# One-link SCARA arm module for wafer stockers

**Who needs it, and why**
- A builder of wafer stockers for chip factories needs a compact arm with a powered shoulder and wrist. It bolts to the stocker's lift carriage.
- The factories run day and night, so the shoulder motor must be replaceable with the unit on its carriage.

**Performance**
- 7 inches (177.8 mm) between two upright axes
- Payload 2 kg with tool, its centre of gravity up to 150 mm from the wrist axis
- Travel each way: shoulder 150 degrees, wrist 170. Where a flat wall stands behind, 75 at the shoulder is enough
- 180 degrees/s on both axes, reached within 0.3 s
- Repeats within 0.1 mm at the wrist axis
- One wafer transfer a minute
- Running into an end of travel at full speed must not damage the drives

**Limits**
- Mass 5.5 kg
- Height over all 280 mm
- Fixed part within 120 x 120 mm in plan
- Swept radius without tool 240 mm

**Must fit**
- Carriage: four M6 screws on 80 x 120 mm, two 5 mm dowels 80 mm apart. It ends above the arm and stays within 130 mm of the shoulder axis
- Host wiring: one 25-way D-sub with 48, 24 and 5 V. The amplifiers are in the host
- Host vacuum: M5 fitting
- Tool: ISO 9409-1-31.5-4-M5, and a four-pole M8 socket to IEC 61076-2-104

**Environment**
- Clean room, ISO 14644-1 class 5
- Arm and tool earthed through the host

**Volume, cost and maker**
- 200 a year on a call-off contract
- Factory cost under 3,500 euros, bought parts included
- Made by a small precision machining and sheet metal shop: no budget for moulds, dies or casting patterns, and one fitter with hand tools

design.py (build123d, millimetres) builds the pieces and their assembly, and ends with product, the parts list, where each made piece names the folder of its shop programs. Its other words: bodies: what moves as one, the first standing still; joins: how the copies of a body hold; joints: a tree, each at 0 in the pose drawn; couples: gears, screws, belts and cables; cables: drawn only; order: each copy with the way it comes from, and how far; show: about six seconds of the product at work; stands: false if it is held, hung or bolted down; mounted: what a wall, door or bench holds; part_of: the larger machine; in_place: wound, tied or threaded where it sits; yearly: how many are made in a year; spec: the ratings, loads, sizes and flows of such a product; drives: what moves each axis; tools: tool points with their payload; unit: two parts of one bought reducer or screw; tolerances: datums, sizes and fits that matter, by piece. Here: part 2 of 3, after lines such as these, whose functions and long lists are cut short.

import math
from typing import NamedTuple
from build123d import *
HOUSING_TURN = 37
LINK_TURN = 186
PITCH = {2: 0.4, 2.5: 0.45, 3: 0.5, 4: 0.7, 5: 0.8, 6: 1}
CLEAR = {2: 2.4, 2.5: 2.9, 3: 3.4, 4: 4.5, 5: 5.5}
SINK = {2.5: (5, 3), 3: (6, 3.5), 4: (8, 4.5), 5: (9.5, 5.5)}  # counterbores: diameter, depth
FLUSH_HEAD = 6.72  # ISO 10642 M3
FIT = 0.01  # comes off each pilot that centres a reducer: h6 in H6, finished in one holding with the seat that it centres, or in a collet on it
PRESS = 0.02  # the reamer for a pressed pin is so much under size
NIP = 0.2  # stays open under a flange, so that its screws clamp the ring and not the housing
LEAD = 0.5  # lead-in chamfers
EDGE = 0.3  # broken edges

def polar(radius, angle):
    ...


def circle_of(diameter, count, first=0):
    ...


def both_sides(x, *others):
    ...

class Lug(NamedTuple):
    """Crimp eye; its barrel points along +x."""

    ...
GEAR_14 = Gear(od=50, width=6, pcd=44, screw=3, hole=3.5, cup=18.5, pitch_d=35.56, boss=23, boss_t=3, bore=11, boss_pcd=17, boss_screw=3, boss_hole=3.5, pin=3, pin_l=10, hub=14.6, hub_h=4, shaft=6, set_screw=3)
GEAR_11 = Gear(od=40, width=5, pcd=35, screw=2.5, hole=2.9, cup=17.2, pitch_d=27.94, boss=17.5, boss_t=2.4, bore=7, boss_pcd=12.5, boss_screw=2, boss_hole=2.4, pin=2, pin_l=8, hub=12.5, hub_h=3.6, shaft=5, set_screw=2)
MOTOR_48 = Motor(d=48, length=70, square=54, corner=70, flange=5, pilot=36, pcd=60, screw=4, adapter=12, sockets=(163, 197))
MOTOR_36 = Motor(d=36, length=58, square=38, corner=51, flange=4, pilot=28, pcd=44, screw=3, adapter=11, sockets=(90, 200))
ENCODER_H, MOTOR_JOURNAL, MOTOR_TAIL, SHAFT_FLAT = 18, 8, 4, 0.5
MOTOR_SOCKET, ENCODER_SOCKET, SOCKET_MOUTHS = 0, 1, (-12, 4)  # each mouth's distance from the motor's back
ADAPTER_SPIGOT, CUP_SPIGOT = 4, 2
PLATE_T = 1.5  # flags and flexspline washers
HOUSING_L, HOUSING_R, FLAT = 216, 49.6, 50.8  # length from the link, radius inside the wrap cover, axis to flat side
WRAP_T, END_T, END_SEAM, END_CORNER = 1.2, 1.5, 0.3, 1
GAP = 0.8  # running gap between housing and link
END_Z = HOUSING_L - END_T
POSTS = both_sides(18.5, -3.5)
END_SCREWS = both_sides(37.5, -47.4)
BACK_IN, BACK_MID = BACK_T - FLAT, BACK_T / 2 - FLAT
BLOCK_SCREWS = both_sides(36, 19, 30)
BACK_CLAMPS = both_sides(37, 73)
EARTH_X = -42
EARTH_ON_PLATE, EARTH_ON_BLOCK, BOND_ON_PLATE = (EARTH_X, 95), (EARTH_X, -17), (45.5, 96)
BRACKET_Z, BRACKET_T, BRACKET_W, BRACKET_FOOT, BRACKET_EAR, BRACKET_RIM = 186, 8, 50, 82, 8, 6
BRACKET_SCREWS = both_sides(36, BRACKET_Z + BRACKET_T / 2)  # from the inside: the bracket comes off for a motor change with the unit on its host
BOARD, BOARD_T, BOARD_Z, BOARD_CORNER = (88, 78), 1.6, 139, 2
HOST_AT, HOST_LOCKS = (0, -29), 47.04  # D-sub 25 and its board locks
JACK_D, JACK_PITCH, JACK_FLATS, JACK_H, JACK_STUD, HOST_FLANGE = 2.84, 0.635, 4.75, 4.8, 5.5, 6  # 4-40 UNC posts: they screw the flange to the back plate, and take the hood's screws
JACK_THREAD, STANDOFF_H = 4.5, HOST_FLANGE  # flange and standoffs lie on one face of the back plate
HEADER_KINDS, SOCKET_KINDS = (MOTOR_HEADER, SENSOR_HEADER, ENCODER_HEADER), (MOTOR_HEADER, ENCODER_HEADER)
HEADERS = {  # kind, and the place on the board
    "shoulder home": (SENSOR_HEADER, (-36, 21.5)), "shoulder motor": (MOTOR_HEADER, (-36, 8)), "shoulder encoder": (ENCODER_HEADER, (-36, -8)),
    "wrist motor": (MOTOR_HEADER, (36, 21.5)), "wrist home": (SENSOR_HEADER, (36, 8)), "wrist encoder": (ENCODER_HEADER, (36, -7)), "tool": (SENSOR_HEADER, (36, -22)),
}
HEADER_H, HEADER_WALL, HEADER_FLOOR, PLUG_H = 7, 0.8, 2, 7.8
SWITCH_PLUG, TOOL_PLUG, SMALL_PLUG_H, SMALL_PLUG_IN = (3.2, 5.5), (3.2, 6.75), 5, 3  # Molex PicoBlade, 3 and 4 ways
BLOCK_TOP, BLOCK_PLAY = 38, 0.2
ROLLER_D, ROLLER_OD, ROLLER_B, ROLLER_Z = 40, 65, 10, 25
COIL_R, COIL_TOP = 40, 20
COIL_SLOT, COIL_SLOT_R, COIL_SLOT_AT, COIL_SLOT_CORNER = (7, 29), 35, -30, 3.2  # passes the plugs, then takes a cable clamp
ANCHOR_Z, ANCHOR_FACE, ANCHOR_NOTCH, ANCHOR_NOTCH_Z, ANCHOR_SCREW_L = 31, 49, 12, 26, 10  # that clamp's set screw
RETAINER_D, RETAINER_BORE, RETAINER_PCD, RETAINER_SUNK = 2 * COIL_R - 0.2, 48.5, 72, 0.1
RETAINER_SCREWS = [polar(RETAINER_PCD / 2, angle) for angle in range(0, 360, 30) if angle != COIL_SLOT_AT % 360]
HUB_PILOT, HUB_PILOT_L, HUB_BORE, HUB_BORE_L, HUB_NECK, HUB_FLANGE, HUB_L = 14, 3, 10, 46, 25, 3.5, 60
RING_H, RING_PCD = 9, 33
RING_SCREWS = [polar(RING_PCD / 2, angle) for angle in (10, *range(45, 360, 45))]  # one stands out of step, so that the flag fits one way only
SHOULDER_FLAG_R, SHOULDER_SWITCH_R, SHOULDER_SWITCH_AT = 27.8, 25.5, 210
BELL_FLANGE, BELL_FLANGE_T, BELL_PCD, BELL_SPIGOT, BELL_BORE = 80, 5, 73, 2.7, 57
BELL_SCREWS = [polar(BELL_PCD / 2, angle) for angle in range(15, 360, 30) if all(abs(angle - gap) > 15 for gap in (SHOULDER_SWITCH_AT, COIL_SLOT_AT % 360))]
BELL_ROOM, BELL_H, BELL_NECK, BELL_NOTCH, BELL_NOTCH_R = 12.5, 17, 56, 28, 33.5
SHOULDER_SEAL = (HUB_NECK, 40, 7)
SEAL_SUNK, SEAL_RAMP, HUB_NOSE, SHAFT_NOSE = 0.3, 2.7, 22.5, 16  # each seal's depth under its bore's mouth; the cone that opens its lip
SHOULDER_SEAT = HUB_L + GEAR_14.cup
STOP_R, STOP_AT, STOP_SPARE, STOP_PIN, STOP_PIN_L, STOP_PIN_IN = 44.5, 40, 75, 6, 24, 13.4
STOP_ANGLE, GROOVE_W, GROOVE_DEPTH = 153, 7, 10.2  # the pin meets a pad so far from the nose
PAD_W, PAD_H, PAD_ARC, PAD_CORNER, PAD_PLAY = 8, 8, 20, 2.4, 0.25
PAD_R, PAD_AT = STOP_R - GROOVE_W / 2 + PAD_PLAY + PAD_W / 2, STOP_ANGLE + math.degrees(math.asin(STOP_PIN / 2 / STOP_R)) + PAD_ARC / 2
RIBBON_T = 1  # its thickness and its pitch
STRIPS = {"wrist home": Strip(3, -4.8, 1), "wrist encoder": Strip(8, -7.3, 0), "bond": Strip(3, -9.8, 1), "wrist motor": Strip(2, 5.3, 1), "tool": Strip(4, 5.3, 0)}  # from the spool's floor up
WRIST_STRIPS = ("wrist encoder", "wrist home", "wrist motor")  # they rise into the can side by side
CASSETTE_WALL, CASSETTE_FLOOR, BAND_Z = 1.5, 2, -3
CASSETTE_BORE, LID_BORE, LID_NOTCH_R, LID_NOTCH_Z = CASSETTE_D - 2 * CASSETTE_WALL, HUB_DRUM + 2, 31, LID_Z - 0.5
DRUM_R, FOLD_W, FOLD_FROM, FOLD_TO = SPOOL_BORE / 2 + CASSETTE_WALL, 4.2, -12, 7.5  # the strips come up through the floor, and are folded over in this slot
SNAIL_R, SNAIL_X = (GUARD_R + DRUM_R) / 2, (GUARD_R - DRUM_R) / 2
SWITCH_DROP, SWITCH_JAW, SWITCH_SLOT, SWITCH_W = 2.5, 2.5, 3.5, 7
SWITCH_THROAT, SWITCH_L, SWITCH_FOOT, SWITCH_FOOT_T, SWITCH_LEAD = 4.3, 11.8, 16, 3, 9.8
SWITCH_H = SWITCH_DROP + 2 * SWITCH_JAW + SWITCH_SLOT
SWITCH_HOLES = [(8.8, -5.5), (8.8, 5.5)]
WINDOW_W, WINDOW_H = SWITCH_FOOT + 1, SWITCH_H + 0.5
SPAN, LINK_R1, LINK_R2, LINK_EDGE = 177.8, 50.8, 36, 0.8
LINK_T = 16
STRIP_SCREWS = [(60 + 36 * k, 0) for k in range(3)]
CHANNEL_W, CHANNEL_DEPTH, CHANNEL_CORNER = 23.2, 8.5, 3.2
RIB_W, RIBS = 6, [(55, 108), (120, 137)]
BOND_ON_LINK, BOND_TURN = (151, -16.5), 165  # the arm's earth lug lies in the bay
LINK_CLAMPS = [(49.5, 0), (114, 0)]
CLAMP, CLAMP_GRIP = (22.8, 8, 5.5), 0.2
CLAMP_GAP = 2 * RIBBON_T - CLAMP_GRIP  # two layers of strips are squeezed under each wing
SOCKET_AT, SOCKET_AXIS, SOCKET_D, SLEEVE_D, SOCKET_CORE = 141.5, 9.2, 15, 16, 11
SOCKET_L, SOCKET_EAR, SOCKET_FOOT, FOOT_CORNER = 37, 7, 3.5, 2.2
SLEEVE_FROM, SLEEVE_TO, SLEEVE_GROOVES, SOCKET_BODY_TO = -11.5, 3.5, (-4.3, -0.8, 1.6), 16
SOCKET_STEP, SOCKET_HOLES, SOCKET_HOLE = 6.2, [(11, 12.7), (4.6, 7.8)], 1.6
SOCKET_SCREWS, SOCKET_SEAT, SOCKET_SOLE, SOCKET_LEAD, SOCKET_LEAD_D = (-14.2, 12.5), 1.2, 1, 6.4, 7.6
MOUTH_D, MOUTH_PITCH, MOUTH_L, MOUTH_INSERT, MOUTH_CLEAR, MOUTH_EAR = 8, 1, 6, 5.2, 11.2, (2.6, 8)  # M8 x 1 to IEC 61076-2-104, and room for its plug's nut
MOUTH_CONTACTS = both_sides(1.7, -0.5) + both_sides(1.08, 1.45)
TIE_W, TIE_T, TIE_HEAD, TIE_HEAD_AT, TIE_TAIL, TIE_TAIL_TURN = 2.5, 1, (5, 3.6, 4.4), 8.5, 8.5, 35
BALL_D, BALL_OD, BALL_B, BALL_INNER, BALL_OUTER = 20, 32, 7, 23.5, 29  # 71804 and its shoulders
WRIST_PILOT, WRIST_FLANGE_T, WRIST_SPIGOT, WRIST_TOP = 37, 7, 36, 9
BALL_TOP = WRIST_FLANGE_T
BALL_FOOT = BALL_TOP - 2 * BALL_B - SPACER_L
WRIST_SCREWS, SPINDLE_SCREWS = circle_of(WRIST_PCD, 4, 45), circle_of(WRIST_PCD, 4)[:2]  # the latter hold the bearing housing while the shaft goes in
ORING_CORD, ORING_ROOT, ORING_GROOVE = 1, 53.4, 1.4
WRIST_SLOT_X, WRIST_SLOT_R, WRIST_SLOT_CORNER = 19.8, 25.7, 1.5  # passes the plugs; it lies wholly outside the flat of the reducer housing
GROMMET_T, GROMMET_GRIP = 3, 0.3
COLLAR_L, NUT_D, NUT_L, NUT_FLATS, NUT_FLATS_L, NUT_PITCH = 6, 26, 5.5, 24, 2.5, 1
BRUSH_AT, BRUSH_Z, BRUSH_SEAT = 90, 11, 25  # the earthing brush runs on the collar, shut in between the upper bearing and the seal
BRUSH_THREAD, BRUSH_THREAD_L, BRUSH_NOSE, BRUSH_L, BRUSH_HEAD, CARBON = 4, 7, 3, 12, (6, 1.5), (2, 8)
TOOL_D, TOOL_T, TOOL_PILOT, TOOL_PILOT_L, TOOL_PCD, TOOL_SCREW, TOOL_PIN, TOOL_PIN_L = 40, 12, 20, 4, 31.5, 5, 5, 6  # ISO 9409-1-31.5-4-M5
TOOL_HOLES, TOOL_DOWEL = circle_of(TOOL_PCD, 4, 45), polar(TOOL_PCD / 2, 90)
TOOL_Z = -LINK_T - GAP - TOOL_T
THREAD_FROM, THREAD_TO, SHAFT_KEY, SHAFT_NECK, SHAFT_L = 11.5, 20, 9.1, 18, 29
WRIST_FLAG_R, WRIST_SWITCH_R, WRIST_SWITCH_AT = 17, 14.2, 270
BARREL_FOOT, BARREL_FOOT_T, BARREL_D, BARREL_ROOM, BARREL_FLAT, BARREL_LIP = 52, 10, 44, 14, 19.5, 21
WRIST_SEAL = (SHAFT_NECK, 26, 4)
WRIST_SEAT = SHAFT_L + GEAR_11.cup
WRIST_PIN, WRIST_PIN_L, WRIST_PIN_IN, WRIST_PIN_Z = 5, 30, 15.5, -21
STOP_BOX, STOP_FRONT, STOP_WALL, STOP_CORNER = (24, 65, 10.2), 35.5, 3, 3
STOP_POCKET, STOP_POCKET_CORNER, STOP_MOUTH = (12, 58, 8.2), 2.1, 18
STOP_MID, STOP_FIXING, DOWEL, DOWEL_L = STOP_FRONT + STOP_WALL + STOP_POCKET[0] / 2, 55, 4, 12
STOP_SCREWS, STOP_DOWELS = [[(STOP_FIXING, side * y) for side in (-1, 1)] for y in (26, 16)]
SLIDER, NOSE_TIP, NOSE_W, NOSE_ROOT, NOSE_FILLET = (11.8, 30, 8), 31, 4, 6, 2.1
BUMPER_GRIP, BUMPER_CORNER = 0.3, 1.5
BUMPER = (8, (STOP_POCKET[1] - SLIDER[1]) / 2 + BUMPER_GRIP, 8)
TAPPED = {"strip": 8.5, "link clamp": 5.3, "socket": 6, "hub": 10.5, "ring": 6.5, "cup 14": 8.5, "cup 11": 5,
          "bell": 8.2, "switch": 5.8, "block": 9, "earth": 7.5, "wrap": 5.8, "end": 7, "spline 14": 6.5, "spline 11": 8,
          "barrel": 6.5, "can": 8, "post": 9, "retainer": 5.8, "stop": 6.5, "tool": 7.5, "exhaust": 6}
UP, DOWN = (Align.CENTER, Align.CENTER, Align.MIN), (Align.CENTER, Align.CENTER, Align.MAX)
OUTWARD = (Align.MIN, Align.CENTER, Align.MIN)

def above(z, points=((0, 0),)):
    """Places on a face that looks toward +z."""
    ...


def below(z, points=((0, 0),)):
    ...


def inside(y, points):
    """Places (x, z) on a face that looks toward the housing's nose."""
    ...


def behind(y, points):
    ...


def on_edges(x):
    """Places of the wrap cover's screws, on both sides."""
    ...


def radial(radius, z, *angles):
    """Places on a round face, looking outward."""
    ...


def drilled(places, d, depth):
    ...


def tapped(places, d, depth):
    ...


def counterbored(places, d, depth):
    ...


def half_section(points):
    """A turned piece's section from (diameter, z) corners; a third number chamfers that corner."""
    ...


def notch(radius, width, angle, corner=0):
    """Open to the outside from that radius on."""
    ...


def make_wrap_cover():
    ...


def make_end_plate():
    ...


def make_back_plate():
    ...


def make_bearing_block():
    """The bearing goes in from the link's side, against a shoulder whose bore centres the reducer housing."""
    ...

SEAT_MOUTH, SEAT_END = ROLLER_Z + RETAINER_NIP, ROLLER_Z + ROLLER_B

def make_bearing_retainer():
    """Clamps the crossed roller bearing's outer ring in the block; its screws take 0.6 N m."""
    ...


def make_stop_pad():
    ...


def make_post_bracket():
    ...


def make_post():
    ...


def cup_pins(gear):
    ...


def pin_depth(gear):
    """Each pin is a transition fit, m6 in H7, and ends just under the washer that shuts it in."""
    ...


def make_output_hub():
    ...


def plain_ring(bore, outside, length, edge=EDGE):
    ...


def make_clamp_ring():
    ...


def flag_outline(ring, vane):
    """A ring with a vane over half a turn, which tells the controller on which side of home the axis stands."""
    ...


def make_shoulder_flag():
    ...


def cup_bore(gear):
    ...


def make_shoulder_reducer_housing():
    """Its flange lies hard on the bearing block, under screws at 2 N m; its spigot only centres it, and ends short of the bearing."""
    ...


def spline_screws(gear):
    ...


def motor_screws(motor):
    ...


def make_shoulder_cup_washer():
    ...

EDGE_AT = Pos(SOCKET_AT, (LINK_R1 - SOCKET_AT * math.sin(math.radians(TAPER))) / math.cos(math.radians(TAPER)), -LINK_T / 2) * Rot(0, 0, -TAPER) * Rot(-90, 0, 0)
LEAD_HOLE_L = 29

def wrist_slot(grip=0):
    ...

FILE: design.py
WRIST_SHAFT = [(0, TOOL_Z + TOOL_PILOT_L), (TOOL_PILOT, TOOL_Z + TOOL_PILOT_L), (TOOL_PILOT, TOOL_Z, LEAD), (TOOL_D, TOOL_Z, LEAD), (TOOL_D, TOOL_Z + TOOL_T, EDGE), (BALL_INNER, TOOL_Z + TOOL_T),
               (BALL_INNER, BALL_FOOT), (BALL_D, BALL_FOOT), (BALL_D, THREAD_TO, LEAD), (SHAFT_NECK, THREAD_TO), (SHAFT_NECK, SHAFT_L - SEAL_RAMP), (SHAFT_NOSE, SHAFT_L), (GEAR_11.bore - FIT, SHAFT_L),
               (GEAR_11.bore - FIT, SHAFT_L + CUP_SPIGOT, EDGE), (0, SHAFT_L + CUP_SPIGOT)]
WRIST_PIN_AT = radial(TOOL_D / 2, WRIST_PIN_Z, 0)[0]


def make_wrist_shaft():
    """M20 x 1 from THREAD_FROM to THREAD_TO, with a flat that clocks the flag."""
    with BuildPart() as shaft:
        revolve(half_section(WRIST_SHAFT), Axis.Z)
        extrude(Plane.XY.offset(THREAD_FROM) * notch(SHAFT_KEY, BALL_D, 0), THREAD_TO - THREAD_FROM, mode=Mode.SUBTRACT)
        tapped(below(TOOL_Z, TOOL_HOLES), TOOL_SCREW, TAPPED["tool"])
        drilled(below(TOOL_Z, [TOOL_DOWEL]), TOOL_PIN, TOOL_PIN_L)  # H7
        drilled([WRIST_PIN_AT], WRIST_PIN - PRESS, WRIST_PIN_IN)
        tapped(above(SHAFT_L, circle_of(GEAR_11.boss_pcd, 6)), GEAR_11.boss_screw, TAPPED["cup 11"])
        drilled(above(SHAFT_L, cup_pins(GEAR_11)), GEAR_11.pin, pin_depth(GEAR_11))
    return shaft.part


FLAG_COLLAR = plain_ring(BALL_D + 0.1, BALL_INNER, COLLAR_L)
LOCKNUT = plain_ring(BALL_D, NUT_D, NUT_L)  # M20 x 1
NUT_LOCK, NUT_WALL = Pos(0, NUT_D / 2, NUT_L / 2) * Rot(-90, 0, 0), (NUT_D - BALL_D) / 2


def make_flag_collar():
    with BuildPart() as collar:
        revolve(half_section(FLAG_COLLAR), Axis.Z)
    return collar.part


def make_locknut():
    with BuildPart() as nut:
        revolve(half_section(LOCKNUT), Axis.Z)
        for turn in (0, 180):  # spanner flats
            extrude(Plane.XY.offset(NUT_L) * notch(NUT_FLATS / 2, NUT_D, turn), -NUT_FLATS_L, mode=Mode.SUBTRACT)
        drilled([NUT_LOCK], 3, NUT_WALL + 1)  # M3, for the screw that locks it
    return nut.part


def across_slot(name):
    """The middle of a strip in the wrist's slot. The encoder's keeps its lane, and the others close up to it."""
    first = STRIPS[WRIST_STRIPS[0]]
    before = sum(STRIPS[other].ways for other in WRIST_STRIPS[:WRIST_STRIPS.index(name)])
    return first.lane + (before + (STRIPS[name].ways - first.ways) / 2) * RIBBON_T


def make_cable_grommet():
    """Pushed in behind the strips once their plugs are through, it presses them to the slot's straight side and shuts the slot."""
    last = WRIST_STRIPS[-1]
    with BuildPart() as grommet:
        with BuildSketch():
            add(wrist_slot(GROMMET_GRIP))
            with Locations((CLAMP_GRIP - RIBBON_T - WRIST_SLOT_X, across_slot(last) + STRIPS[last].ways * RIBBON_T / 2)):
                Rectangle(WRIST_SLOT_X, WRIST_SLOT_X, align=(Align.MIN, Align.MAX), mode=Mode.SUBTRACT)
        extrude(amount=GROMMET_T, dir=(0, 0, 1))
    return grommet.part


def make_wrist_flag():
    with BuildPart() as flag:
        extrude(flag_outline(NUT_D, WRIST_FLAG_R), PLATE_T)
        with BuildSketch():
            Circle(BALL_D / 2 + 0.1)
            add(notch(SHAFT_KEY + 0.1, BALL_D, 0), mode=Mode.SUBTRACT)
        extrude(amount=PLATE_T, mode=Mode.SUBTRACT)
    return flag.part


BARREL_SEAT = WRIST_SEAT - WRIST_FLANGE_T
BARREL_TOP, BARREL_WEB = BARREL_SEAT + GEAR_11.width + ADAPTER_SPIGOT - NIP, BARREL_ROOM + SEAL_SUNK + WRIST_SEAL[2]
WRIST_BARREL = [(WRIST_SPIGOT, 0, EDGE), (BARREL_FOOT, 0, EDGE), (BARREL_FOOT, BARREL_FOOT_T, EDGE), (BARREL_D, BARREL_FOOT_T), (BARREL_D, BARREL_TOP, EDGE), (GEAR_11.od, BARREL_TOP, LEAD),
                (GEAR_11.od, BARREL_SEAT), (cup_bore(GEAR_11), BARREL_SEAT, EDGE), (cup_bore(GEAR_11), BARREL_WEB + 2), (BARREL_LIP, BARREL_WEB + 2), (BARREL_LIP, BARREL_WEB),
                (WRIST_SEAL[1], BARREL_WEB), (WRIST_SEAL[1], BARREL_ROOM, LEAD), (WRIST_SPIGOT, BARREL_ROOM)]
BRUSH_HOLE = radial(BRUSH_SEAT, BRUSH_Z - WRIST_FLANGE_T, BRUSH_AT)


def make_wrist_reducer_housing():
    with BuildPart() as barrel:
        revolve(half_section(WRIST_BARREL), Axis.Z)
        extrude(notch(WRIST_SEAL[1] / 2, WINDOW_W, WRIST_SWITCH_AT), WINDOW_H, mode=Mode.SUBTRACT)
        extrude(notch(BARREL_FLAT, BARREL_FOOT, 180), WINDOW_H, mode=Mode.SUBTRACT)  # the cables pass here
        extrude(notch(BRUSH_SEAT, BARREL_FOOT, BRUSH_AT), BARREL_FOOT_T, mode=Mode.SUBTRACT)
        drilled(BRUSH_HOLE, BRUSH_THREAD, BRUSH_THREAD_L + 1)  # M4
        tapped(below(0, WRIST_SCREWS), 3, TAPPED["barrel"])
        tapped(above(BARREL_SEAT, spline_screws(GEAR_11)), GEAR_11.screw, TAPPED["spline 11"])
    return barrel.part


# ---- Wrist stop
def stop_outline():
    with BuildSketch() as outline:
        with Locations((STOP_FRONT + STOP_BOX[0] / 2, 0)):
            RectangleRounded(*STOP_BOX[:2], STOP_CORNER)
    return outline.sketch


def stop_pocket():
    """Guides the slider, whose nose stands out through the mouth."""
    with BuildSketch() as pocket:
        with Locations((STOP_MID, 0)):
            RectangleRounded(*STOP_POCKET[:2], STOP_POCKET_CORNER)
            Rectangle(STOP_POCKET[0] + STOP_WALL, STOP_MOUTH, align=(Align.MAX, Align.CENTER))
    return pocket.sketch


def make_stop_housing():
    with BuildPart() as housing:
        extrude(stop_outline(), STOP_BOX[2])
        extrude(stop_pocket(), STOP_POCKET[2], mode=Mode.SUBTRACT)
        counterbored(above(STOP_BOX[2], STOP_SCREWS), 3, STOP_BOX[2])
        drilled(above(STOP_BOX[2], STOP_DOWELS), DOWEL + PRESS, STOP_BOX[2])
    return housing.part


def slider_outline():
    front, back = STOP_MID - SLIDER[0] / 2, STOP_MID + SLIDER[0] / 2
    half = [(NOSE_TIP, -NOSE_W / 2), (front, -NOSE_ROOT / 2), (front, -SLIDER[1] / 2), (back, -SLIDER[1] / 2)]
    with BuildSketch() as outline:
        Polygon(*half, *[(x, -y) for x, y in reversed(half)], align=None)
        fillet([corner for corner in outline.vertices() if abs(abs(corner.Y) - NOSE_ROOT / 2) < EDGE], NOSE_FILLET)
    return outline.sketch


def make_stop_slider():
    with BuildPart() as slider:
        extrude(slider_outline(), SLIDER[2])
    return slider.part


def make_bumper():
    with BuildPart() as bumper:
        with BuildSketch():
            RectangleRounded(*BUMPER[:2], BUMPER_CORNER)
        extrude(amount=BUMPER[2])
    return bumper.part


# ---- Bought units
def make_circular_spline(gear):
    with BuildPart() as ring:
        revolve(half_section([(1.002 * gear.pitch_d, 0), (gear.od, 0, LEAD), (gear.od, gear.width, LEAD), (1.002 * gear.pitch_d, gear.width)]), Axis.Z)
        drilled(above(gear.width, spline_screws(gear)), gear.hole, gear.width)
    return ring.part


def make_flexspline(gear):
    d, t, low = 0.993 * gear.pitch_d, 0.012 * gear.pitch_d, -gear.cup  # the fine teeth are drawn as a smooth band
    with BuildPart() as cup:
        revolve(half_section([(gear.bore, low), (gear.boss, low), (gear.boss, low + t / 2), (d - 8 * t, low + t / 2), (d - t, low + 4 * t), (d - t, -t), (d, 0), (d, gear.width),
                              (d - 3 * t, gear.width), (d - 3 * t, low + 4.5 * t), (d - 9 * t, low + 1.5 * t), (gear.boss, low + 1.5 * t), (gear.boss, low + gear.boss_t), (gear.bore, low + gear.boss_t)]), Axis.Z)
        drilled(below(low, circle_of(gear.boss_pcd, 6)), gear.boss_hole, gear.boss_t)
        drilled(below(low, cup_pins(gear)), gear.pin, gear.boss_t)
    return cup.part


def set_screw_places(gear, radius):
    return radial(radius, gear.width + gear.hub_h / 2, 0, 90)


def make_wave_generator(gear):
    ball, race, top = 0.07 * gear.pitch_d, 0.82 * gear.pitch_d, gear.width - 0.3
    with BuildPart() as plug:  # size 14 floats on an Oldham coupling, which is drawn as one with its hub
        revolve(half_section([(gear.shaft, 0), (0.95 * gear.pitch_d, 0), (0.95 * gear.pitch_d, top), (race + 0.8 * ball, top), (race + 0.8 * ball, gear.width / 2), (race - 0.8 * ball, gear.width / 2),
                              (race - 0.8 * ball, top), (gear.hub, top), (gear.hub, gear.width + gear.hub_h), (gear.shaft, gear.width + gear.hub_h)]), Axis.Z)
        with Locations(*above(gear.width / 2, circle_of(race, 23))):
            Sphere(ball / 2)
        drilled(set_screw_places(gear, gear.hub / 2), gear.set_screw, gear.hub / 2)
    return plug.part


def socket_room(kind, grip=0):
    """What a plug fills, with the rib that keys it."""
    with BuildSketch() as room:
        Rectangle(kind.width - 2 * HEADER_WALL + grip, kind.length - 2 * HEADER_WALL + grip)
        with Locations((kind.width / 2 - HEADER_WALL / 2, 1.25)):
            Rectangle(HEADER_WALL, 1.2)
    return room.sketch


def make_header(kind):
    with BuildPart() as header:
        Box(kind.width, kind.length, HEADER_H, align=UP)
        extrude(Plane.XY.offset(HEADER_FLOOR) * socket_room(kind), HEADER_H, mode=Mode.SUBTRACT)
    return header.part


def make_plug(kind):
    with BuildPart() as plug:
        extrude(Plane.XY.offset(HEADER_FLOOR) * socket_room(kind, 0.06), PLUG_H)
        with Locations((0, 0, HEADER_FLOOR + PLUG_H)):  # finger grip
            Box(kind.width - HEADER_WALL, kind.length, 1, align=DOWN)
    return plug.part


def small_room(size, grip=0):
    """What a small plug fills; two cut corners key it."""
    with BuildSketch() as room:
        Rectangle(size[0] + grip, size[1] + grip)
        chamfer(room.vertices().group_by(Axis.X)[-1], LEAD)
    return room.sketch


def make_small_plug(size):
    """z = 0 is the mouth of its socket."""
    with BuildPart() as plug:
        extrude(Plane.XY.offset(-SMALL_PLUG_IN) * small_room(size, 0.06), SMALL_PLUG_H)
    return plug.part


def side_socket(motor, socket):
    """A header on the motor's side, with its mouth toward the flange."""
    angle, mouth = motor.sockets[socket], SOCKET_MOUTHS[socket]
    return Rot(0, 0, angle) * Pos(motor.d / 2 + SOCKET_KINDS[socket].width / 2, 0, motor.length + mouth + HEADER_H) * Rot(180, 0, 0)


def add_side_socket(motor, socket):
    kind = SOCKET_KINDS[socket]
    with Locations(side_socket(motor, socket)):
        add(make_header(kind))
        with Locations((-kind.width / 2 - 0.5, 0, 0)):
            Box(1, kind.length / 2, HEADER_H, align=UP)


def make_motor_case(motor):
    journal, room, back = MOTOR_JOURNAL + 0.06, 0.66 * motor.d, motor.length - 7
    with BuildPart() as case:
        with BuildSketch():
            Circle(motor.corner / 2)
            Rectangle(motor.square, motor.square, mode=Mode.INTERSECT)
            Circle(journal / 2, mode=Mode.SUBTRACT)
        extrude(amount=motor.flange)
        revolve(half_section([(journal, -2.5), (motor.pilot - FIT, -2.5, LEAD), (motor.pilot - FIT, 0), (motor.d, 0), (motor.d, motor.length, LEAD), (journal, motor.length), (journal, back),
                              (motor.d - 5, back), (motor.d - 5, back - 12), (room, back - 12), (room, 12), (motor.d - 5, 12), (motor.d - 5, 7), (journal, 7)]), Axis.Z)
        drilled(above(motor.flange, motor_screws(motor)), CLEAR[motor.screw], motor.flange)
        add_side_socket(motor, MOTOR_SOCKET)
    return case.part


def shaft_end(gear, motor):
    return 0.2 - motor.adapter - gear.width


def make_armature(gear, motor):
    core, back, shoulder = 0.66 * motor.d - 1, motor.length - 7, gear.hub_h - motor.adapter
    with BuildPart() as armature:
        revolve(half_section([(0, shaft_end(gear, motor)), (gear.shaft, shaft_end(gear, motor), EDGE), (gear.shaft, shoulder), (MOTOR_JOURNAL, shoulder), (MOTOR_JOURNAL, 7.05), (12, 7.05), (12, 9),
                              (core, 9, 3), (core, back - 10, 3), (14, back - 10), (14, back - 0.05), (MOTOR_JOURNAL, back - 0.05), (MOTOR_JOURNAL, motor.length), (MOTOR_TAIL, motor.length),
                              (MOTOR_TAIL, motor.length + 11), (0, motor.length + 11)]), Axis.Z)
        for turn in (0, 90):  # flats for the set screws
            extrude(Plane.XY.offset(shoulder) * notch(gear.shaft / 2 - SHAFT_FLAT, gear.shaft, turn), -gear.hub_h, mode=Mode.SUBTRACT)
        drilled(below(shaft_end(gear, motor)), 3, 6.5)
    return armature.part


def make_encoder(motor):
    low, top = motor.length, motor.length + ENCODER_H
    with BuildPart() as encoder:
        revolve(half_section([(10, low), (motor.d, low, LEAD), (motor.d, top, 1.5), (0, top), (0, top - 1.5), (motor.d - 3, top - 1.5), (motor.d - 3, top - 4.5), (12, top - 4.5), (12, top - 6),
                              (motor.d - 3, top - 6), (motor.d - 3, low + 2), (10, low + 2)]), Axis.Z)
        add_side_socket(motor, ENCODER_SOCKET)
    return encoder.part


def make_code_disc(motor):
    low = motor.length
    with BuildPart() as disc:
        revolve(half_section([(MOTOR_TAIL, low + 3), (10, low + 3), (10, low + 9), (motor.d - 8, low + 9), (motor.d - 8, low + 10), (MOTOR_TAIL, low + 10)]), Axis.Z)
    return disc.part


def roller_track(side):
    return [(52 + side * 0.5, 0), (52 + side * 0.5, 2.3), (57.4 + side * 0.5, 5), (52 + side * 0.5, 7.7), (52 + side * 0.5, ROLLER_B)]


def make_roller_outer_ring():
    with BuildPart() as ring:
        revolve(half_section(roller_track(1) + [(ROLLER_OD, ROLLER_B, LEAD), (ROLLER_OD, 0, LEAD)]), Axis.Z)
    return ring.part


def make_roller_inner_ring():
    with BuildPart() as ring:  # the rollers are drawn as one ridge, and the two seals left out
        revolve(half_section(roller_track(-1) + [(ROLLER_D, ROLLER_B, LEAD), (ROLLER_D, 0, LEAD)]), Axis.Z)
    return ring.part


def ball_track(d):
    return [(d, BALL_B / 2 - 1.5), (d - 1.5, BALL_B / 2 - 0.5), (d - 1.5, BALL_B / 2 + 0.5), (d, BALL_B / 2 + 1.5)]


def make_ball_inner_ring():
    with BuildPart() as ring:
        revolve(half_section([(BALL_D, 0, LEAD), (23.8, 0), *ball_track(23.8), (23.8, BALL_B), (BALL_D, BALL_B, LEAD)]), Axis.Z)
    return ring.part


def make_ball_outer_ring():
    with BuildPart() as ring:  # one piece with its balls and seals, and with both shoulders alike
        revolve(half_section([(23.9, EDGE), (28.4, EDGE), (28.4, 0), (BALL_OD, 0, LEAD), (BALL_OD, BALL_B, LEAD), (28.4, BALL_B), (28.4, BALL_B - EDGE), (23.9, BALL_B - EDGE),
                              *reversed(ball_track(23.9))]), Axis.Z)
    return ring.part


def make_lip_seal(shaft, outside, width):
    wall = (outside - shaft) / 4
    with BuildPart() as seal:
        revolve(half_section([(shaft + wall, 0), (outside, 0), (outside, width, LEAD), (outside - wall, width), (outside - wall, wall / 2), (shaft + 2 * wall, wall / 2),
                              (shaft + 1.4 * wall, 0.9 * width), (shaft + 0.4 * wall, 0.9 * width), (shaft, 0.75 * width), (shaft + wall, wall / 2)]), Axis.Z)
    return seal.part


def make_o_ring():
    with BuildPart() as ring:
        Torus((ORING_ROOT + ORING_CORD) / 2 - 0.1, ORING_CORD / 2)
    return ring.part


SWITCH_SOCKET = Pos(SWITCH_LEAD, 0, SWITCH_H)

def make_home_switch():
    """Slotted optical switch; the tips of its jaws lie at x = 0."""
    with BuildPart() as switch:
        Box(SWITCH_L, SWITCH_W, SWITCH_H, align=OUTWARD)
        Box(SWITCH_THROAT, SWITCH_W, SWITCH_DROP, align=OUTWARD, mode=Mode.SUBTRACT)
        with Locations((0, 0, SWITCH_DROP + SWITCH_JAW)):
            Box(SWITCH_THROAT, SWITCH_W, SWITCH_SLOT, align=OUTWARD, mode=Mode.SUBTRACT)
        with Locations((SWITCH_THROAT, 0, 0)):
            Box(SWITCH_L - SWITCH_THROAT - 0.8, SWITCH_FOOT, SWITCH_FOOT_T, align=OUTWARD)
        drilled(above(SWITCH_FOOT_T, SWITCH_HOLES), CLEAR[2], SWITCH_FOOT_T)
        extrude(SWITCH_SOCKET * small_room(SWITCH_PLUG), -SMALL_PLUG_IN, mode=Mode.SUBTRACT)
    return switch.part


def make_host_connector():
    """D-sub 25, shell B, upright on the board; z = 0 lies on the board."""
    with BuildPart() as plug:
        Box(41, 10.5, 5.2, align=UP)
        with BuildSketch(Plane.XY.offset(5.2)):
            RectangleRounded(53, 12.5, 1)
        extrude(amount=0.8)
        with Locations(*above(0, both_sides(HOST_LOCKS / 2, 0))):
            Cylinder(2.5, HOST_FLANGE, align=UP)
        drilled(above(HOST_FLANGE, both_sides(HOST_LOCKS / 2, 0)), JACK_D, JACK_THREAD)
        with BuildSketch(Plane.XY.offset(HOST_FLANGE)) as shell:
            Trapezoid(40.4, 9.2, 80)
            fillet(shell.vertices(), 2.4)
            offset(amount=-0.45, mode=Mode.SUBTRACT)
        extrude(amount=6)
        with Locations(*above(HOST_FLANGE, [(2.77 * (k - 12) / 2, 1.42 * (1 if k % 2 else -1)) for k in range(25)])):
            Cylinder(0.5, 5, align=UP)
    return plug.part


def make_jack_post():
    with BuildPart() as post:
        with BuildSketch():
            RegularPolygon(JACK_FLATS / 2, 6, major_radius=False, rotation=30)
        extrude(amount=JACK_H)
        Cylinder(JACK_D / 2, JACK_STUD, align=DOWN)
        drilled(above(JACK_H), JACK_D, JACK_H - 1)
    return post.part


SOCKET_LINE, SOCKET_PLUG = Pos(0, 0, SOCKET_AXIS) * Rot(0, 90, 0), below(0, [(SOCKET_LEAD, 0)])[0]


def socket_feet():
    with BuildSketch() as feet:
        with Locations((SOCKET_SCREWS[0], 0)):
            RectangleRounded(4.6, 10, FOOT_CORNER)
        with Locations(((SOCKET_LEAD + SOCKET_SCREWS[1]) / 2, 0)):
            RectangleRounded(11, 10, FOOT_CORNER)
    return feet.sketch


def make_tool_socket():
    """Its feet stand on the link's edge, at z = 0; the tool's plug enters from the shoulder's side."""
    with BuildPart() as socket:
        add(SOCKET_LINE * revolve(half_section([(0, SLEEVE_FROM), (MOUTH_INSERT, SLEEVE_FROM, EDGE), (MOUTH_INSERT, SLEEVE_FROM + MOUTH_L), (MOUTH_D, SLEEVE_FROM + MOUTH_L), (MOUTH_D, SLEEVE_FROM, EDGE),
                                                (SOCKET_CORE, SLEEVE_FROM), (SOCKET_CORE, SLEEVE_TO), (SOCKET_D, SLEEVE_TO), (SOCKET_D, SOCKET_BODY_TO, 4.5), (0, SOCKET_BODY_TO)]), Axis.Z, mode=Mode.PRIVATE))
        drilled([SOCKET_LINE * at for at in below(SLEEVE_FROM, MOUTH_CONTACTS)], 1, MOUTH_L)
        with Locations((SLEEVE_TO, 0, 0)):
            Box(SOCKET_L, SOCKET_D, SOCKET_STEP, align=OUTWARD, mode=Mode.SUBTRACT)
        with Locations((SLEEVE_TO, 0, SOCKET_FOOT)):
            Box(SOCKET_L / 2 - SLEEVE_TO, SOCKET_EAR, SOCKET_AXIS - SOCKET_FOOT, align=OUTWARD)
        extrude(socket_feet(), SOCKET_FOOT)
        with Locations((SOCKET_SCREWS[0], 0, 0)):
            Box(SOCKET_SCREWS[1] - SOCKET_SCREWS[0], SOCKET_EAR, SOCKET_SOLE, align=OUTWARD)
        with BuildSketch(Plane.YZ.offset(SLEEVE_FROM)):  # the ear beside the mouth
            with Locations((MOUTH_EAR[0], SOCKET_FOOT)):
                Rectangle(MOUTH_EAR[1] - MOUTH_EAR[0], SOCKET_AXIS - SOCKET_FOOT, align=(Align.MIN, Align.MIN))
            with Locations((0, SOCKET_AXIS)):
                Circle(MOUTH_CLEAR / 2, mode=Mode.SUBTRACT)
        extrude(amount=-SOCKET_L / 2 - SLEEVE_FROM)
        for x in SOCKET_SCREWS:
            drilled(below(0, [(x, 0)]), CLEAR[2.5], SOCKET_SEAT)
            drilled(below(SOCKET_SEAT, [(x, 0)]), SINK[2.5][0], SOCKET_D + SOCKET_AXIS)
        extrude(SOCKET_PLUG * small_room(TOOL_PLUG), -SMALL_PLUG_IN, mode=Mode.SUBTRACT)
        drilled(behind(-SOCKET_D / 2, SOCKET_HOLES), SOCKET_HOLE, 2.5)  # the screws of cord grip and insert
    return socket.part


def make_socket_sleeve():
    with BuildPart() as sleeve:
        revolve(half_section([(SOCKET_CORE, SLEEVE_FROM), (SLEEVE_D, SLEEVE_FROM, 1), (SLEEVE_D, SLEEVE_TO, LEAD), (SOCKET_CORE, SLEEVE_TO)]), Axis.Z)
        with Locations(*[(0, 0, z) for z in SLEEVE_GROOVES]):
            Torus(SLEEVE_D / 2, 0.5, mode=Mode.SUBTRACT)
    return sleeve.part


def make_cable_tie():
    """Drawn tight round the socket's feet."""
    feet = socket_feet().bounding_box()
    with BuildPart() as tie:
        with BuildSketch(Plane.XY.offset(SOCKET_FOOT - TIE_W - 0.5)):
            with Locations(feet.center()):
                RectangleRounded(feet.size.X + 2 * TIE_T, feet.size.Y + 2 * TIE_T, FOOT_CORNER + TIE_T)
                RectangleRounded(feet.size.X, feet.size.Y, FOOT_CORNER, mode=Mode.SUBTRACT)
        extrude(amount=TIE_W)
        head = Plane.XZ.offset(feet.size.Y / 2 + 0.8 * TIE_T)
        with BuildSketch(head):
            with Locations((TIE_HEAD_AT, TIE_HEAD[2] / 2)):
                RectangleRounded(TIE_HEAD[0], TIE_HEAD[2], 1.6)
        extrude(amount=TIE_HEAD[1])
        with BuildSketch(head.offset(TIE_HEAD[1] - TIE_T)):  # the cut tail
            with Locations(Pos(TIE_HEAD_AT, TIE_HEAD[2] / 2) * Rot(0, 0, -TIE_TAIL_TURN)):
                Rectangle(TIE_TAIL, TIE_W, align=(Align.MIN, Align.CENTER))
        extrude(amount=TIE_T)
    return tie.part


def make_ring_terminal(lug):
    with BuildPart() as terminal:
        with BuildSketch():
            Circle(lug.ring / 2)
            Rectangle(0.75 * lug.length, lug.barrel + 0.2, align=(Align.MIN, Align.CENTER))
            Circle(lug.hole / 2, mode=Mode.SUBTRACT)
        extrude(amount=lug.t)
        with Locations(Pos(*lug.mouth) * Rot(0, 90, 0)):
            Cylinder(lug.barrel / 2, lug.length / 2, align=DOWN)
    return terminal.part


def make_brush_holder():
    """z = 0 is the face that bears on the work; the spring and its lead lie behind the carbon, undrawn."""
    head, high = BRUSH_HEAD
    with BuildPart() as holder:
        revolve(half_section([(0, high), (head, high, EDGE), (head, 0), (BRUSH_THREAD, 0), (BRUSH_THREAD, -BRUSH_THREAD_L, EDGE), (BRUSH_NOSE, -BRUSH_THREAD_L), (BRUSH_NOSE, -BRUSH_L),
                              (CARBON[0] + 0.04, -BRUSH_L), (CARBON[0] + 0.04, CARBON_TIP + CARBON[1]), (0, CARBON_TIP + CARBON[1])]), Axis.Z)
        with Locations((0, 0, high)):
            Box(head, 0.8, high / 2, align=DOWN, mode=Mode.SUBTRACT)
    return holder.part


CARBON_TIP = BALL_INNER / 2 - BRUSH_SEAT


def make_brush_carbon():
    with BuildPart() as carbon:
        with Locations((0, 0, CARBON_TIP)):
            Cylinder(CARBON[0] / 2, CARBON[1], align=UP)
    return carbon.part


def make_standoff():
    with BuildPart() as standoff:
        with BuildSketch():
            RegularPolygon(5.5 / 2, 6, major_radius=False)
        extrude(amount=STANDOFF_H)
        Cylinder(1.5, 6, align=DOWN)
        drilled(above(STANDOFF_H), 3, 4)
    return standoff.part


# ---- Standard parts
def hex_key(z, flats, depth):
    with BuildSketch(Plane.XY.offset(z - depth)) as key:
        RegularPolygon(flats / 2, 6, major_radius=False)
    return key.sketch


def shank(d, length):
    return [(0, -length), (d, -length, 0.12 * d)]


def make_cap_screw(d, length):
    head, key = {2: (3.8, 1.5), 2.5: (4.5, 2), 3: (5.5, 2.5), 4: (7, 3), 5: (8.5, 4)}[d]
    with BuildPart() as screw:
        revolve(half_section(shank(d, length) + [(d, 0), (head, 0), (head, d, 0.1 * d), (0, d)]), Axis.Z)
        extrude(hex_key(d, key, 0.55 * d), d, mode=Mode.SUBTRACT)
    return screw.part


def make_flush_screw(length):
    with BuildPart() as screw:
        revolve(half_section(shank(3, length) + [(3, (3 - FLUSH_HEAD) / 2), (FLUSH_HEAD, 0), (0, 0)]), Axis.Z)
        extrude(hex_key(0, 2, 1.3), 2, mode=Mode.SUBTRACT)
    return screw.part


def make_button_screw(length):
    with BuildPart() as screw:
        with BuildSketch(Plane.XZ):
            with BuildLine():
                Polyline((1.2, 1.65), (0, 1.65), (0, -length), (1.15, -length), (1.5, 0.35 - length), (1.5, 0), (2.85, 0), (2.85, 0.25))
                RadiusArc((2.85, 0.25), (1.2, 1.65), -3)
            make_face()
        revolve(axis=Axis.Z)
        extrude(hex_key(1.65, 2, 1), 2, mode=Mode.SUBTRACT)
    return screw.part


def make_hex_screw(d, length):
    flats, high = {2.5: (5, 1.7), 4: (7, 2.8)}[d]
    with BuildPart() as screw:
        revolve(half_section([(0, 0), (flats - 0.1, 0), (1.2 * flats, 0.07 * flats), (1.2 * flats, high - 0.07 * flats), (flats - 0.1, high), (0, high)]), Axis.Z)
        extrude(hex_key(high, flats, high), high, mode=Mode.INTERSECT)
        revolve(half_section(shank(d, length) + [(d, 0), (0, 0)]), Axis.Z)
    return screw.part


def make_set_screw(d, length):
    with BuildPart() as screw:
        revolve(half_section(shank(d, length) + [(d, 0), (0, 0)]), Axis.Z)
        extrude(hex_key(0, d / 2, 0.4 * length), length, mode=Mode.SUBTRACT)
    return screw.part


def make_washer(bore, outside, thickness):
    with BuildPart() as washer:
        Cylinder(outside / 2, thickness, align=UP)
        Hole(bore / 2)
    return washer.part


def make_dowel(d, length):
    with BuildPart() as pin:
        revolve(half_section([(0, 0), (d, 0, 0.1 * d), (d, length, 0.1 * d), (0, length)]), Axis.Z)
    return pin.part


# ---- Where things stand
LOCK_WASHER, SMALL_WASHER, TOOTHED_WASHER = (4.1, 7.6, 0.9), (2.7, 6, 0.5), (3.2, 6, 0.4)
EARTH_LUG, BOND_LUG = Lug(hole=4.3, ring=8, t=0.8, barrel=4.2, length=12), Lug(hole=3.2, ring=5.5, t=0.6, barrel=3, length=9)
AXIS_HEIGHT = (HOUSING_R + WRAP_T) * math.sin(math.radians(HOUSING_TURN)) + FLAT * math.cos(math.radians(HOUSING_TURN))
LYING = Pos(0, 0, AXIS_HEIGHT) * Rot(90, 0, 0)
HOUSING, LINK = LYING * Rot(0, 0, HOUSING_TURN), LYING * Rot(0, 0, LINK_TURN)
WRIST, SOCKET = LINK * Pos(SPAN, 0, 0), LINK * EDGE_AT
ON_BOARD = HOUSING * inside(BACK_IN + STANDOFF_H, [(0, BOARD_Z)])[0]
SHOULDER_GEAR, WRIST_GEAR = HOUSING * Pos(0, 0, SHOULDER_SEAT), WRIST * Pos(0, 0, WRIST_SEAT)
SHOULDER_MOTOR, WRIST_MOTOR = SHOULDER_GEAR * Pos(0, 0, GEAR_14.width + MOTOR_48.adapter), WRIST_GEAR * Pos(0, 0, GEAR_11.width + MOTOR_36.adapter)
SHOULDER_SWITCH = HOUSING * Rot(0, 0, SHOULDER_SWITCH_AT) * Pos(SHOULDER_SWITCH_R, 0, BLOCK_TOP)
WRIST_SWITCH = WRIST * Rot(0, 0, WRIST_SWITCH_AT) * Pos(WRIST_SWITCH_R, 0, WRIST_FLANGE_T)
RING_Z, FLAG_Z = ROLLER_Z + ROLLER_B, BALL_TOP + COLLAR_L
FAR_FACE, SLOT = WRIST * Pos(0, 0, -LINK_T) * Rot(0, 180, 0), HOUSING * Rot(0, 0, COIL_SLOT_AT)
HOST = ON_BOARD * below(0, [HOST_AT])[0]
SMALL_SOCKETS = {"shoulder home": SHOULDER_SWITCH * SWITCH_SOCKET, "wrist home": WRIST_SWITCH * SWITCH_SOCKET, "tool": SOCKET * SOCKET_PLUG}
SOCKETS = {name: ON_BOARD * Pos(*at, BOARD_T) for name, (kind, at) in HEADERS.items()}
MOTOR_SOCKETS = {"shoulder motor": SHOULDER_MOTOR * side_socket(MOTOR_48, MOTOR_SOCKET), "shoulder encoder": SHOULDER_MOTOR * side_socket(MOTOR_48, ENCODER_SOCKET),
                 "wrist motor": WRIST_MOTOR * side_socket(MOTOR_36, MOTOR_SOCKET), "wrist encoder": WRIST_MOTOR * side_socket(MOTOR_36, ENCODER_SOCKET)}
CLAMPS = [*(LINK * at * Rot(0, 0, 90) for at in above(-CHANNEL_DEPTH, LINK_CLAMPS)), *(HOUSING * at for at in inside(BACK_IN, BACK_CLAMPS))]
ANCHOR = SLOT * radial(COIL_SLOT_R, ANCHOR_Z, 0)[0] * Rot(0, 0, 90)  # the clamp that holds the spiral's outer end
ANCHOR_TIP = CLAMP[2] - (FLUSH_HEAD - 3.8) / 2  # its set screw sits in the countersink
LUGS = [HOUSING * inside(BACK_IN, [EARTH_ON_PLATE])[0] * Rot(0, 0, 90), HOUSING * above(BLOCK_TOP, [EARTH_ON_BLOCK])[0] * Rot(0, 0, -90)]
BONDS = [LINK * above(-CHANNEL_DEPTH, [BOND_ON_LINK])[0] * Rot(0, 0, BOND_TURN), HOUSING * inside(BACK_IN, [BOND_ON_PLATE])[0] * Rot(0, 0, 90)]
BRUSH = WRIST * Pos(0, 0, WRIST_FLANGE_T) * BRUSH_HOLE[0]
BALL_SEATS = above(BALL_FOOT) + above(BALL_TOP - BALL_B)


def placed(frame, places, piece):
    return [frame * at * piece for at in places]


def of_kind(kind, sockets):
    return [at for name, at in sockets.items() if HEADERS[name][0] == kind]


# ---- Cable ways
# The ribbon stands on edge in the cassette as a spiral 930 long. Its strips are folded over at 45 degrees at each end, each in its own lane, and slit into pairs where they twist.
BEND, FOLD, COIL_PITCH, COIL_TURNS, COIL_POINTS, COIL_SPREAD = 12, 3 * RIBBON_T, 1.1 * RIBBON_T, 5, 38, 2.5  # the spread opens the turns toward the outside
INNER_FOLDS, OUTER_FOLDS, FOLDS_FROM, WALL_TO = DRUM_R + 1.7, COIL_SLOT_R, 13.5, 24  # the planes of the ribbon at its folds, and where it comes off the cover's wall
RISE_X, PASS_X, ARCH_Y = -WRIST_SLOT_X - RIBBON_T / 2, -BARREL_D / 2 - RIBBON_T, -12
SHOULDER_LEADS, HOME_LEAD_D, STRAP_D = {"shoulder motor": 3.5, "shoulder encoder": 4.5}, 2.1, 2


def spot(frame, *point):
    return [round(v, 3) for v in (frame * Pos(*point)).position]


def heading(frame, *way):
    return [round(v, 4) for v in ((frame * Pos(*way)).position - frame.position).normalized()]


def via(body, frame, point, way):
    return [body, spot(frame, *point), heading(frame, *way)]


def round_axis(body, frame, radius, angle, z, outward=0):
    """A place on a way that runs clockwise about the frame's axis."""
    return via(body, frame * Rot(0, 0, angle), (radius, 0, z), (outward, -1, 0))


def out_of(body, socket):
    return via(body, socket, (0, 0, HEADER_FLOOR + PLUG_H), (0, 0, 1))


def into(body, socket):
    return via(body, socket, (0, 0, HEADER_FLOOR + PLUG_H), (0, 0, -1))


def out_of_small(body, name):
    return via(body, SMALL_SOCKETS[name], (0, 0, SMALL_PLUG_H - SMALL_PLUG_IN), TOP)


def under_clamp(x, y):
    return [via("base", HOUSING, (x, y, BACK_CLAMPS[0][1] + end * (CLAMP[1] / 2 + 1)), TOP) for end in (-1, 1)]


def to_header(name, x):
    """In an arch over the headers before it, and down to its own."""
    header_y = HEADERS[name][1][1]
    return [via("base", HOUSING, (x, ARCH_Y + (HEADERS["wrist motor"][1][1] - header_y) / 2.5, BOARD_Z - header_y - BEND), TOP), into("base", SOCKETS[name])]


def lane_z(strip):
    return (strip.layer + 0.5) * RIBBON_T - CHANNEL_DEPTH


def band_z(name):
    under = list(STRIPS.values())[:list(STRIPS).index(name)]
    return BAND_Z + (sum(strip.ways for strip in under) + STRIPS[name].ways / 2) * RIBBON_T


def from_device(name, strip):
    """From the tool socket, from the earth lug or out of the can, as far as the rib between the channels."""
    lane, z = strip.lane, lane_z(strip)
    channel = via("arm", LINK, (STRIP_SCREWS[-1][0], lane, z), (-1, 0, 0))
    if name == "bond":
        return [via("arm", BONDS[0], BOND_LUG.mouth, (1, 0, 0)), channel]
    if name == "tool":
        x = spot(EDGE_AT, SOCKET_LEAD, 0, -LEAD_HOLE_L)[0]
        return [out_of_small("arm", name), via("arm", LINK, (x, lane + FOLD + 1, z), heading(EDGE_AT, *BOTTOM)), via("arm", LINK, (x - FOLD - 1.5, lane, z), (-1, 0, 0)), channel]
    y = across_slot(name)
    if name == "wrist home":  # it arches over, outside the encoder's strip
        top = WRIST_FLANGE_T + SWITCH_H + SMALL_PLUG_H
        start = [out_of_small("arm", name), round_axis("arm", WRIST, BARREL_FOOT / 2, 230, top + BEND), via("arm", WRIST, (PASS_X - 2 * RIBBON_T, y + 1, top - 3), BOTTOM)]
    else:
        round_motor = [via("arm", WRIST * Rot(0, 0, 129), (-PASS_X, 0, WRIST_SEAT + 42), (0, 1.3, -1))] if name == "wrist motor" else []
        start = [out_of("arm", MOTOR_SOCKETS[name]), *round_motor, *(via("arm", WRIST, (PASS_X, y, height), BOTTOM) for height in (WRIST_SEAT + 20, WRIST_FLANGE_T + WINDOW_H))]
    return [*start, *(via("arm", WRIST, (RISE_X, y, height), BOTTOM) for height in (WRIST_FLANGE_T, z + FOLD + 1)), via("arm", WRIST, (RISE_X - FOLD - 1, y, z), (-1, 0, 0)), channel]


def fold_plane(plane, strip):
    """The two layers are folded to opposite sides of the ribbon."""
    return plane + (2 * strip.layer - 1) * COIL_PITCH


def climb(strip, z):
    """Under the spool's foot, up through its floor, and folded over behind the guard."""
    x, low = fold_plane(INNER_FOLDS, strip), lane_z(strip)
    upright = [via("arm", LINK, (x, strip.lane, height), TOP) for height in sorted({low + FOLD, max(z - FOLD, low + FOLD)})]
    return [via("arm", LINK, (x + FOLD, strip.lane, low), (-1, 0, 0)), *upright, via("arm", LINK, (INNER_FOLDS, strip.lane - FOLD, z), REAR)]


def coil(z):
    """Half a turn round the drum, up the snail, and outward to the cover's wall."""
    end = COIL_SLOT_AT + WALL_TO - 360 * COIL_TURNS - (LINK_TURN - HOUSING_TURN)  # counted on the link
    sweep, first = -180 - end, SNAIL_R + COIL_PITCH / 2
    close = sweep / 360 * COIL_PITCH  # the growth of a close-wound spiral
    free = (CASSETTE_BORE - COIL_PITCH) / 2 - first - close
    points = [round_axis("arm", LINK, DRUM_R + COIL_PITCH / 2, angle, z) for angle in (-90, -135)]
    for share in (n / COIL_POINTS for n in range(COIL_POINTS + 1)):
        radius = first + close * share + free * share**COIL_SPREAD
        points.append(round_axis("arm" if share < 0.8 else "base", LINK * Pos(SNAIL_X * (1 - share**COIL_SPREAD), 0), radius, -180 - sweep * share, z))
    return points


def leave(strip, z):
    """Folded up under the lid's notch, and through the clamp in the bearing block."""
    x, y, clamped = fold_plane(OUTER_FOLDS, strip), -strip.lane, COIL_SLOT_R + (strip.layer + 0.5) * CLAMP_GAP / 2
    return [*(via("base", SLOT, (OUTER_FOLDS, along, z), REAR) for along in (FOLDS_FROM, y + FOLD)), *(via("base", SLOT, (x, y, height), TOP) for height in (z + FOLD, COIL_TOP - 1)),
            *(via("base", SLOT, (clamped, y, height), TOP) for height in (SEAT_MOUTH, BLOCK_TOP))]


def arm_strip(name):
    strip, z = STRIPS[name], band_z(name)
    x = BACK_CLAMPS[1][0] - strip.lane
    end = [via("base", BONDS[1], BOND_LUG.mouth, (-1, 0, 0))] if name == "bond" else to_header(name, max(x, HEADERS[name][1][0]))
    return from_device(name, strip) + climb(strip, z) + coil(z) + leave(strip, z) + under_clamp(x, BACK_IN + (1.5 - strip.layer) * CLAMP_GAP / 2) + end


def shoulder_home_lead():
    x, y = polar(SHOULDER_SWITCH_R + SWITCH_LEAD, SHOULDER_SWITCH_AT)
    z, lane = BLOCK_TOP + SWITCH_H + SMALL_PLUG_H - SMALL_PLUG_IN, BACK_CLAMPS[0][0] + RIB_W / 2 + HOME_LEAD_D
    return [out_of_small("base", "shoulder home"), via("base", HOUSING, (x, (y + BACK_IN) / 2, z + 10), REAR), *under_clamp(lane, BACK_IN + CLAMP_GAP / 2), *to_header("shoulder home", BACK_CLAMPS[0][0])]


def earth_strap():
    """From the back plate's lug, under the cable clamp, to the bearing block's lug."""
    along_plate = [via("base", HOUSING, (EARTH_X, BACK_IN + STRAP_D / 2, z), BOTTOM) for z in (BACK_CLAMPS[0][1] + CLAMP[1] / 2, BLOCK_TOP + BEND)]
    return [via("base", LUGS[0], EARTH_LUG.mouth, (1, 0, 0)), *along_plate, via("base", LUGS[1], EARTH_LUG.mouth, (-1, 0, 0))]


def numbered(name, count, first=1):
    return [f"{name}-{k}" for k in range(first, first + count)]


def put(copies, frame, way, travel):
    return {"put": [copies] if isinstance(copies, str) else copies, "from": heading(frame, *way), "travel": travel}


def put_round(copies, frame, *moves):
    return {"put": [copies] if isinstance(copies, str) else copies, "path": [list(Vector(heading(frame, *move)) * Vector(move).length) for move in moves]}


def made(folder, material="aluminium 6061-T6", finish="#c4c6c0 anodised aluminium", **more):
    return {"folder": folder, "material": material, "finish": finish, **more}


def bought(name, material, finish, grams, **more):
    return {"bought": name, "material": material, "finish": finish, "grams": grams, **more}


def thread(d, start, end, male=False, pitch=None):
    return {"male": male, "d": d, "pitch": pitch or PITCH[d], "from": list(start), "to": list(end)}


def drive_pieces(joint, gear, motor, reducer, servo, grams):
    height, end = gear.width + gear.hub_h / 2, shaft_end(gear, motor)
    set_threads = [thread(gear.set_screw, (*polar(gear.shaft / 2, turn), height), (*polar(gear.hub / 2, turn), height)) for turn in (0, 90)]
    return {f"{joint} circular spline": bought(reducer, "cast iron", "grey steel", grams[0]),
            f"{joint} flexspline": bought(reducer, "alloy steel", "bright steel", grams[1]),
            f"{joint} wave generator": bought(reducer, "bearing steel", "bright steel", grams[2], threads=set_threads),
            f"{joint} motor": bought(servo, "steel", "black paint", grams[3]),
            f"{joint} armature": bought(servo, "steel", "copper", grams[4], threads=[thread(3, (0, 0, end), (0, 0, end + 6.5))]),
            f"{joint} encoder": bought(servo, "PBT-GF30", "dark grey plastic", grams[5]),
            f"{joint} code disc": bought(servo, "stainless steel 304", "bright steel", grams[6])}


def close_bore(z):
    return {"at": [0, 0, z], "size": "H6"}


def close_spigot(d, z):
    return {"at": [0, (d - FIT) / 2, z], "size": "h6"}


def rotor(joint, k):
    return [f"{joint} wave generator-1", f"{joint} armature-1", f"{joint} code disc-1", *numbered(f"{joint} set screw", 2), f"Shaft washer-{k}", f"Shaft screw-{k}"]


def drive_steps(joint, frame, k):
    """Flexspline, circular spline and adapter go in from above; the motor follows with its wave generator on."""
    unit = [f"{joint} {part}-1" for part in ("motor", "armature", "encoder", "code disc")]
    return [put(f"{joint} flexspline-1", frame, TOP, 40), put(numbered(f"{joint} cup pin", 3), frame, TOP, 45),
            put(f"{joint} cup washer-1", frame, TOP, 40), put(numbered(f"{joint} cup screw", 6), frame, TOP, 45),
            put(f"{joint} circular spline-1", frame, TOP, 20), put(f"{joint} motor adapter-1", frame, TOP, 20), put(numbered(f"{joint} adapter screw", 6), frame, TOP, 30),
            {"group": f"{joint.lower()} motor", "steps": [
                {"put": unit}, put(f"{joint} wave generator-1", frame, BOTTOM, 20), put(f"Shaft washer-{k}", frame, BOTTOM, 10), put(f"Shaft screw-{k}", frame, BOTTOM, 15),
                put(f"{joint} set screw-1", frame, (1, 0, 0), 15), put(f"{joint} set screw-2", frame, (0, 1, 0), 15)]},
            put(f"@{joint.lower()} motor", frame, TOP, 35), put(numbered(f"{joint} motor screw", 4), frame, TOP, 95)]


TOP, BOTTOM, NOSE, REAR = (0, 0, 1), (0, 0, -1), (0, 1, 0), (0, -1, 0)

if __name__ == "__main__":
    header, plug = {kind: make_header(kind) for kind in HEADER_KINDS}, {kind: make_plug(kind) for kind in HEADER_KINDS}
    switch, switch_screw, lock_washer, end_screw = make_home_switch(), make_cap_screw(2, 8), make_washer(*LOCK_WASHER), make_cap_screw(3, 6)
    assembly = Compound(children=[
        HOUSING * make_bearing_block(),  # Bearing block-1
        HOUSING * make_back_plate(),  # Back plate-1
        HOUSING * make_wrap_cover(),  # Wrap cover-1
        HOUSING * Pos(0, 0, END_Z) * make_end_plate(),  # End plate-1
        HOUSING * Pos(0, 0, BRACKET_Z) * make_post_bracket(),  # Post bracket-1
        *placed(HOUSING, above(BRACKET_Z + BRACKET_T, POSTS), make_post()),  # Post
        *placed(HOUSING, below(BRACKET_Z + SINK[4][1], POSTS), make_cap_screw(4, 10)),  # Post screw
        *placed(HOUSING, inside(BACK_IN + BRACKET_EAR, BRACKET_SCREWS), make_cap_screw(4, 16)),  # Bracket screw
        *placed(HOUSING, behind(SINK[5][1] - FLAT, BLOCK_SCREWS), make_cap_screw(5, 12)),  # Block screw
        *placed(HOUSING, on_edges(HOUSING_R + WRAP_T), make_button_screw(6)),  # Wrap screw
        *placed(HOUSING, above(HOUSING_L, POSTS), lock_washer),  # Lock washer
        *placed(HOUSING, above(HOUSING_L + LOCK_WASHER[2], POSTS), make_hex_screw(4, 10)),  # Large end screw
        *placed(HOUSING, above(HOUSING_L, END_SCREWS), make_washer(*SMALL_WASHER)),  # Small washer
        *placed(HOUSING, above(HOUSING_L + SMALL_WASHER[2], END_SCREWS), make_hex_screw(2.5, 8)),  # Small end screw
        *placed(HOUSING, [Rot(0, 0, 90 + STOP_AT + side * PAD_AT) * Pos(0, 0, GAP + GROOVE_DEPTH - PAD_H) for side in (-1, 1)], make_stop_pad()),  # Stop pad
        HOUSING * Pos(0, 0, ROLLER_Z) * make_roller_outer_ring(),  # Roller outer ring-1
        LINK * Pos(0, 0, ROLLER_Z) * make_roller_inner_ring(),  # Roller inner ring-1
        HOUSING * Pos(0, 0, COIL_TOP) * make_bearing_retainer(),  # Bearing retainer-1
        *placed(HOUSING, below(COIL_TOP + RETAINER_SUNK, RETAINER_SCREWS), make_flush_screw(10)),  # Retainer screw
        LINK * make_output_hub(),  # Output hub-1
        LINK * Pos(0, 0, RING_Z) * make_clamp_ring(),  # Clamp ring-1
        LINK * Pos(0, 0, RING_Z + RING_H) * make_shoulder_flag(),  # Shoulder flag-1
        *placed(LINK, above(RING_Z + RING_H + PLATE_T, RING_SCREWS), make_cap_screw(3, 16)),  # Ring screw
        *placed(Location(), [SHOULDER_SWITCH, WRIST_SWITCH], switch),  # Home switch
        *placed(SHOULDER_SWITCH, above(SWITCH_FOOT_T, SWITCH_HOLES), switch_screw),  # Switch screw
        *placed(WRIST_SWITCH, above(SWITCH_FOOT_T, SWITCH_HOLES), switch_screw),  # Switch screw
        *placed(Location(), [SMALL_SOCKETS["shoulder home"], SMALL_SOCKETS["wrist home"]], make_small_plug(SWITCH_PLUG)),  # Switch plug
        SMALL_SOCKETS["tool"] * make_small_plug(TOOL_PLUG),  # Tool plug-1
        HOUSING * Pos(0, 0, BLOCK_TOP) * make_shoulder_reducer_housing(),  # Shoulder reducer housing-1
        HOUSING * Pos(0, 0, BLOCK_TOP + BELL_ROOM + SEAL_SUNK) * make_lip_seal(*SHOULDER_SEAL),  # Shoulder seal-1
        *placed(HOUSING, above(BLOCK_TOP + BELL_FLANGE_T, BELL_SCREWS), make_cap_screw(4, 12)),  # Reducer housing screw

        SHOULDER_GEAR * make_circular_spline(GEAR_14),  # Shoulder circular spline-1
        LINK * Pos(0, 0, SHOULDER_SEAT) * make_flexspline(GEAR_14),  # Shoulder flexspline-1
        *placed(LINK, above(HUB_L - pin_depth(GEAR_14), cup_pins(GEAR_14)), make_dowel(GEAR_14.pin, GEAR_14.pin_l)),  # Shoulder cup pin
        LINK * Pos(0, 0, HUB_L + GEAR_14.boss_t) * make_shoulder_cup_washer(),  # Shoulder cup washer-1
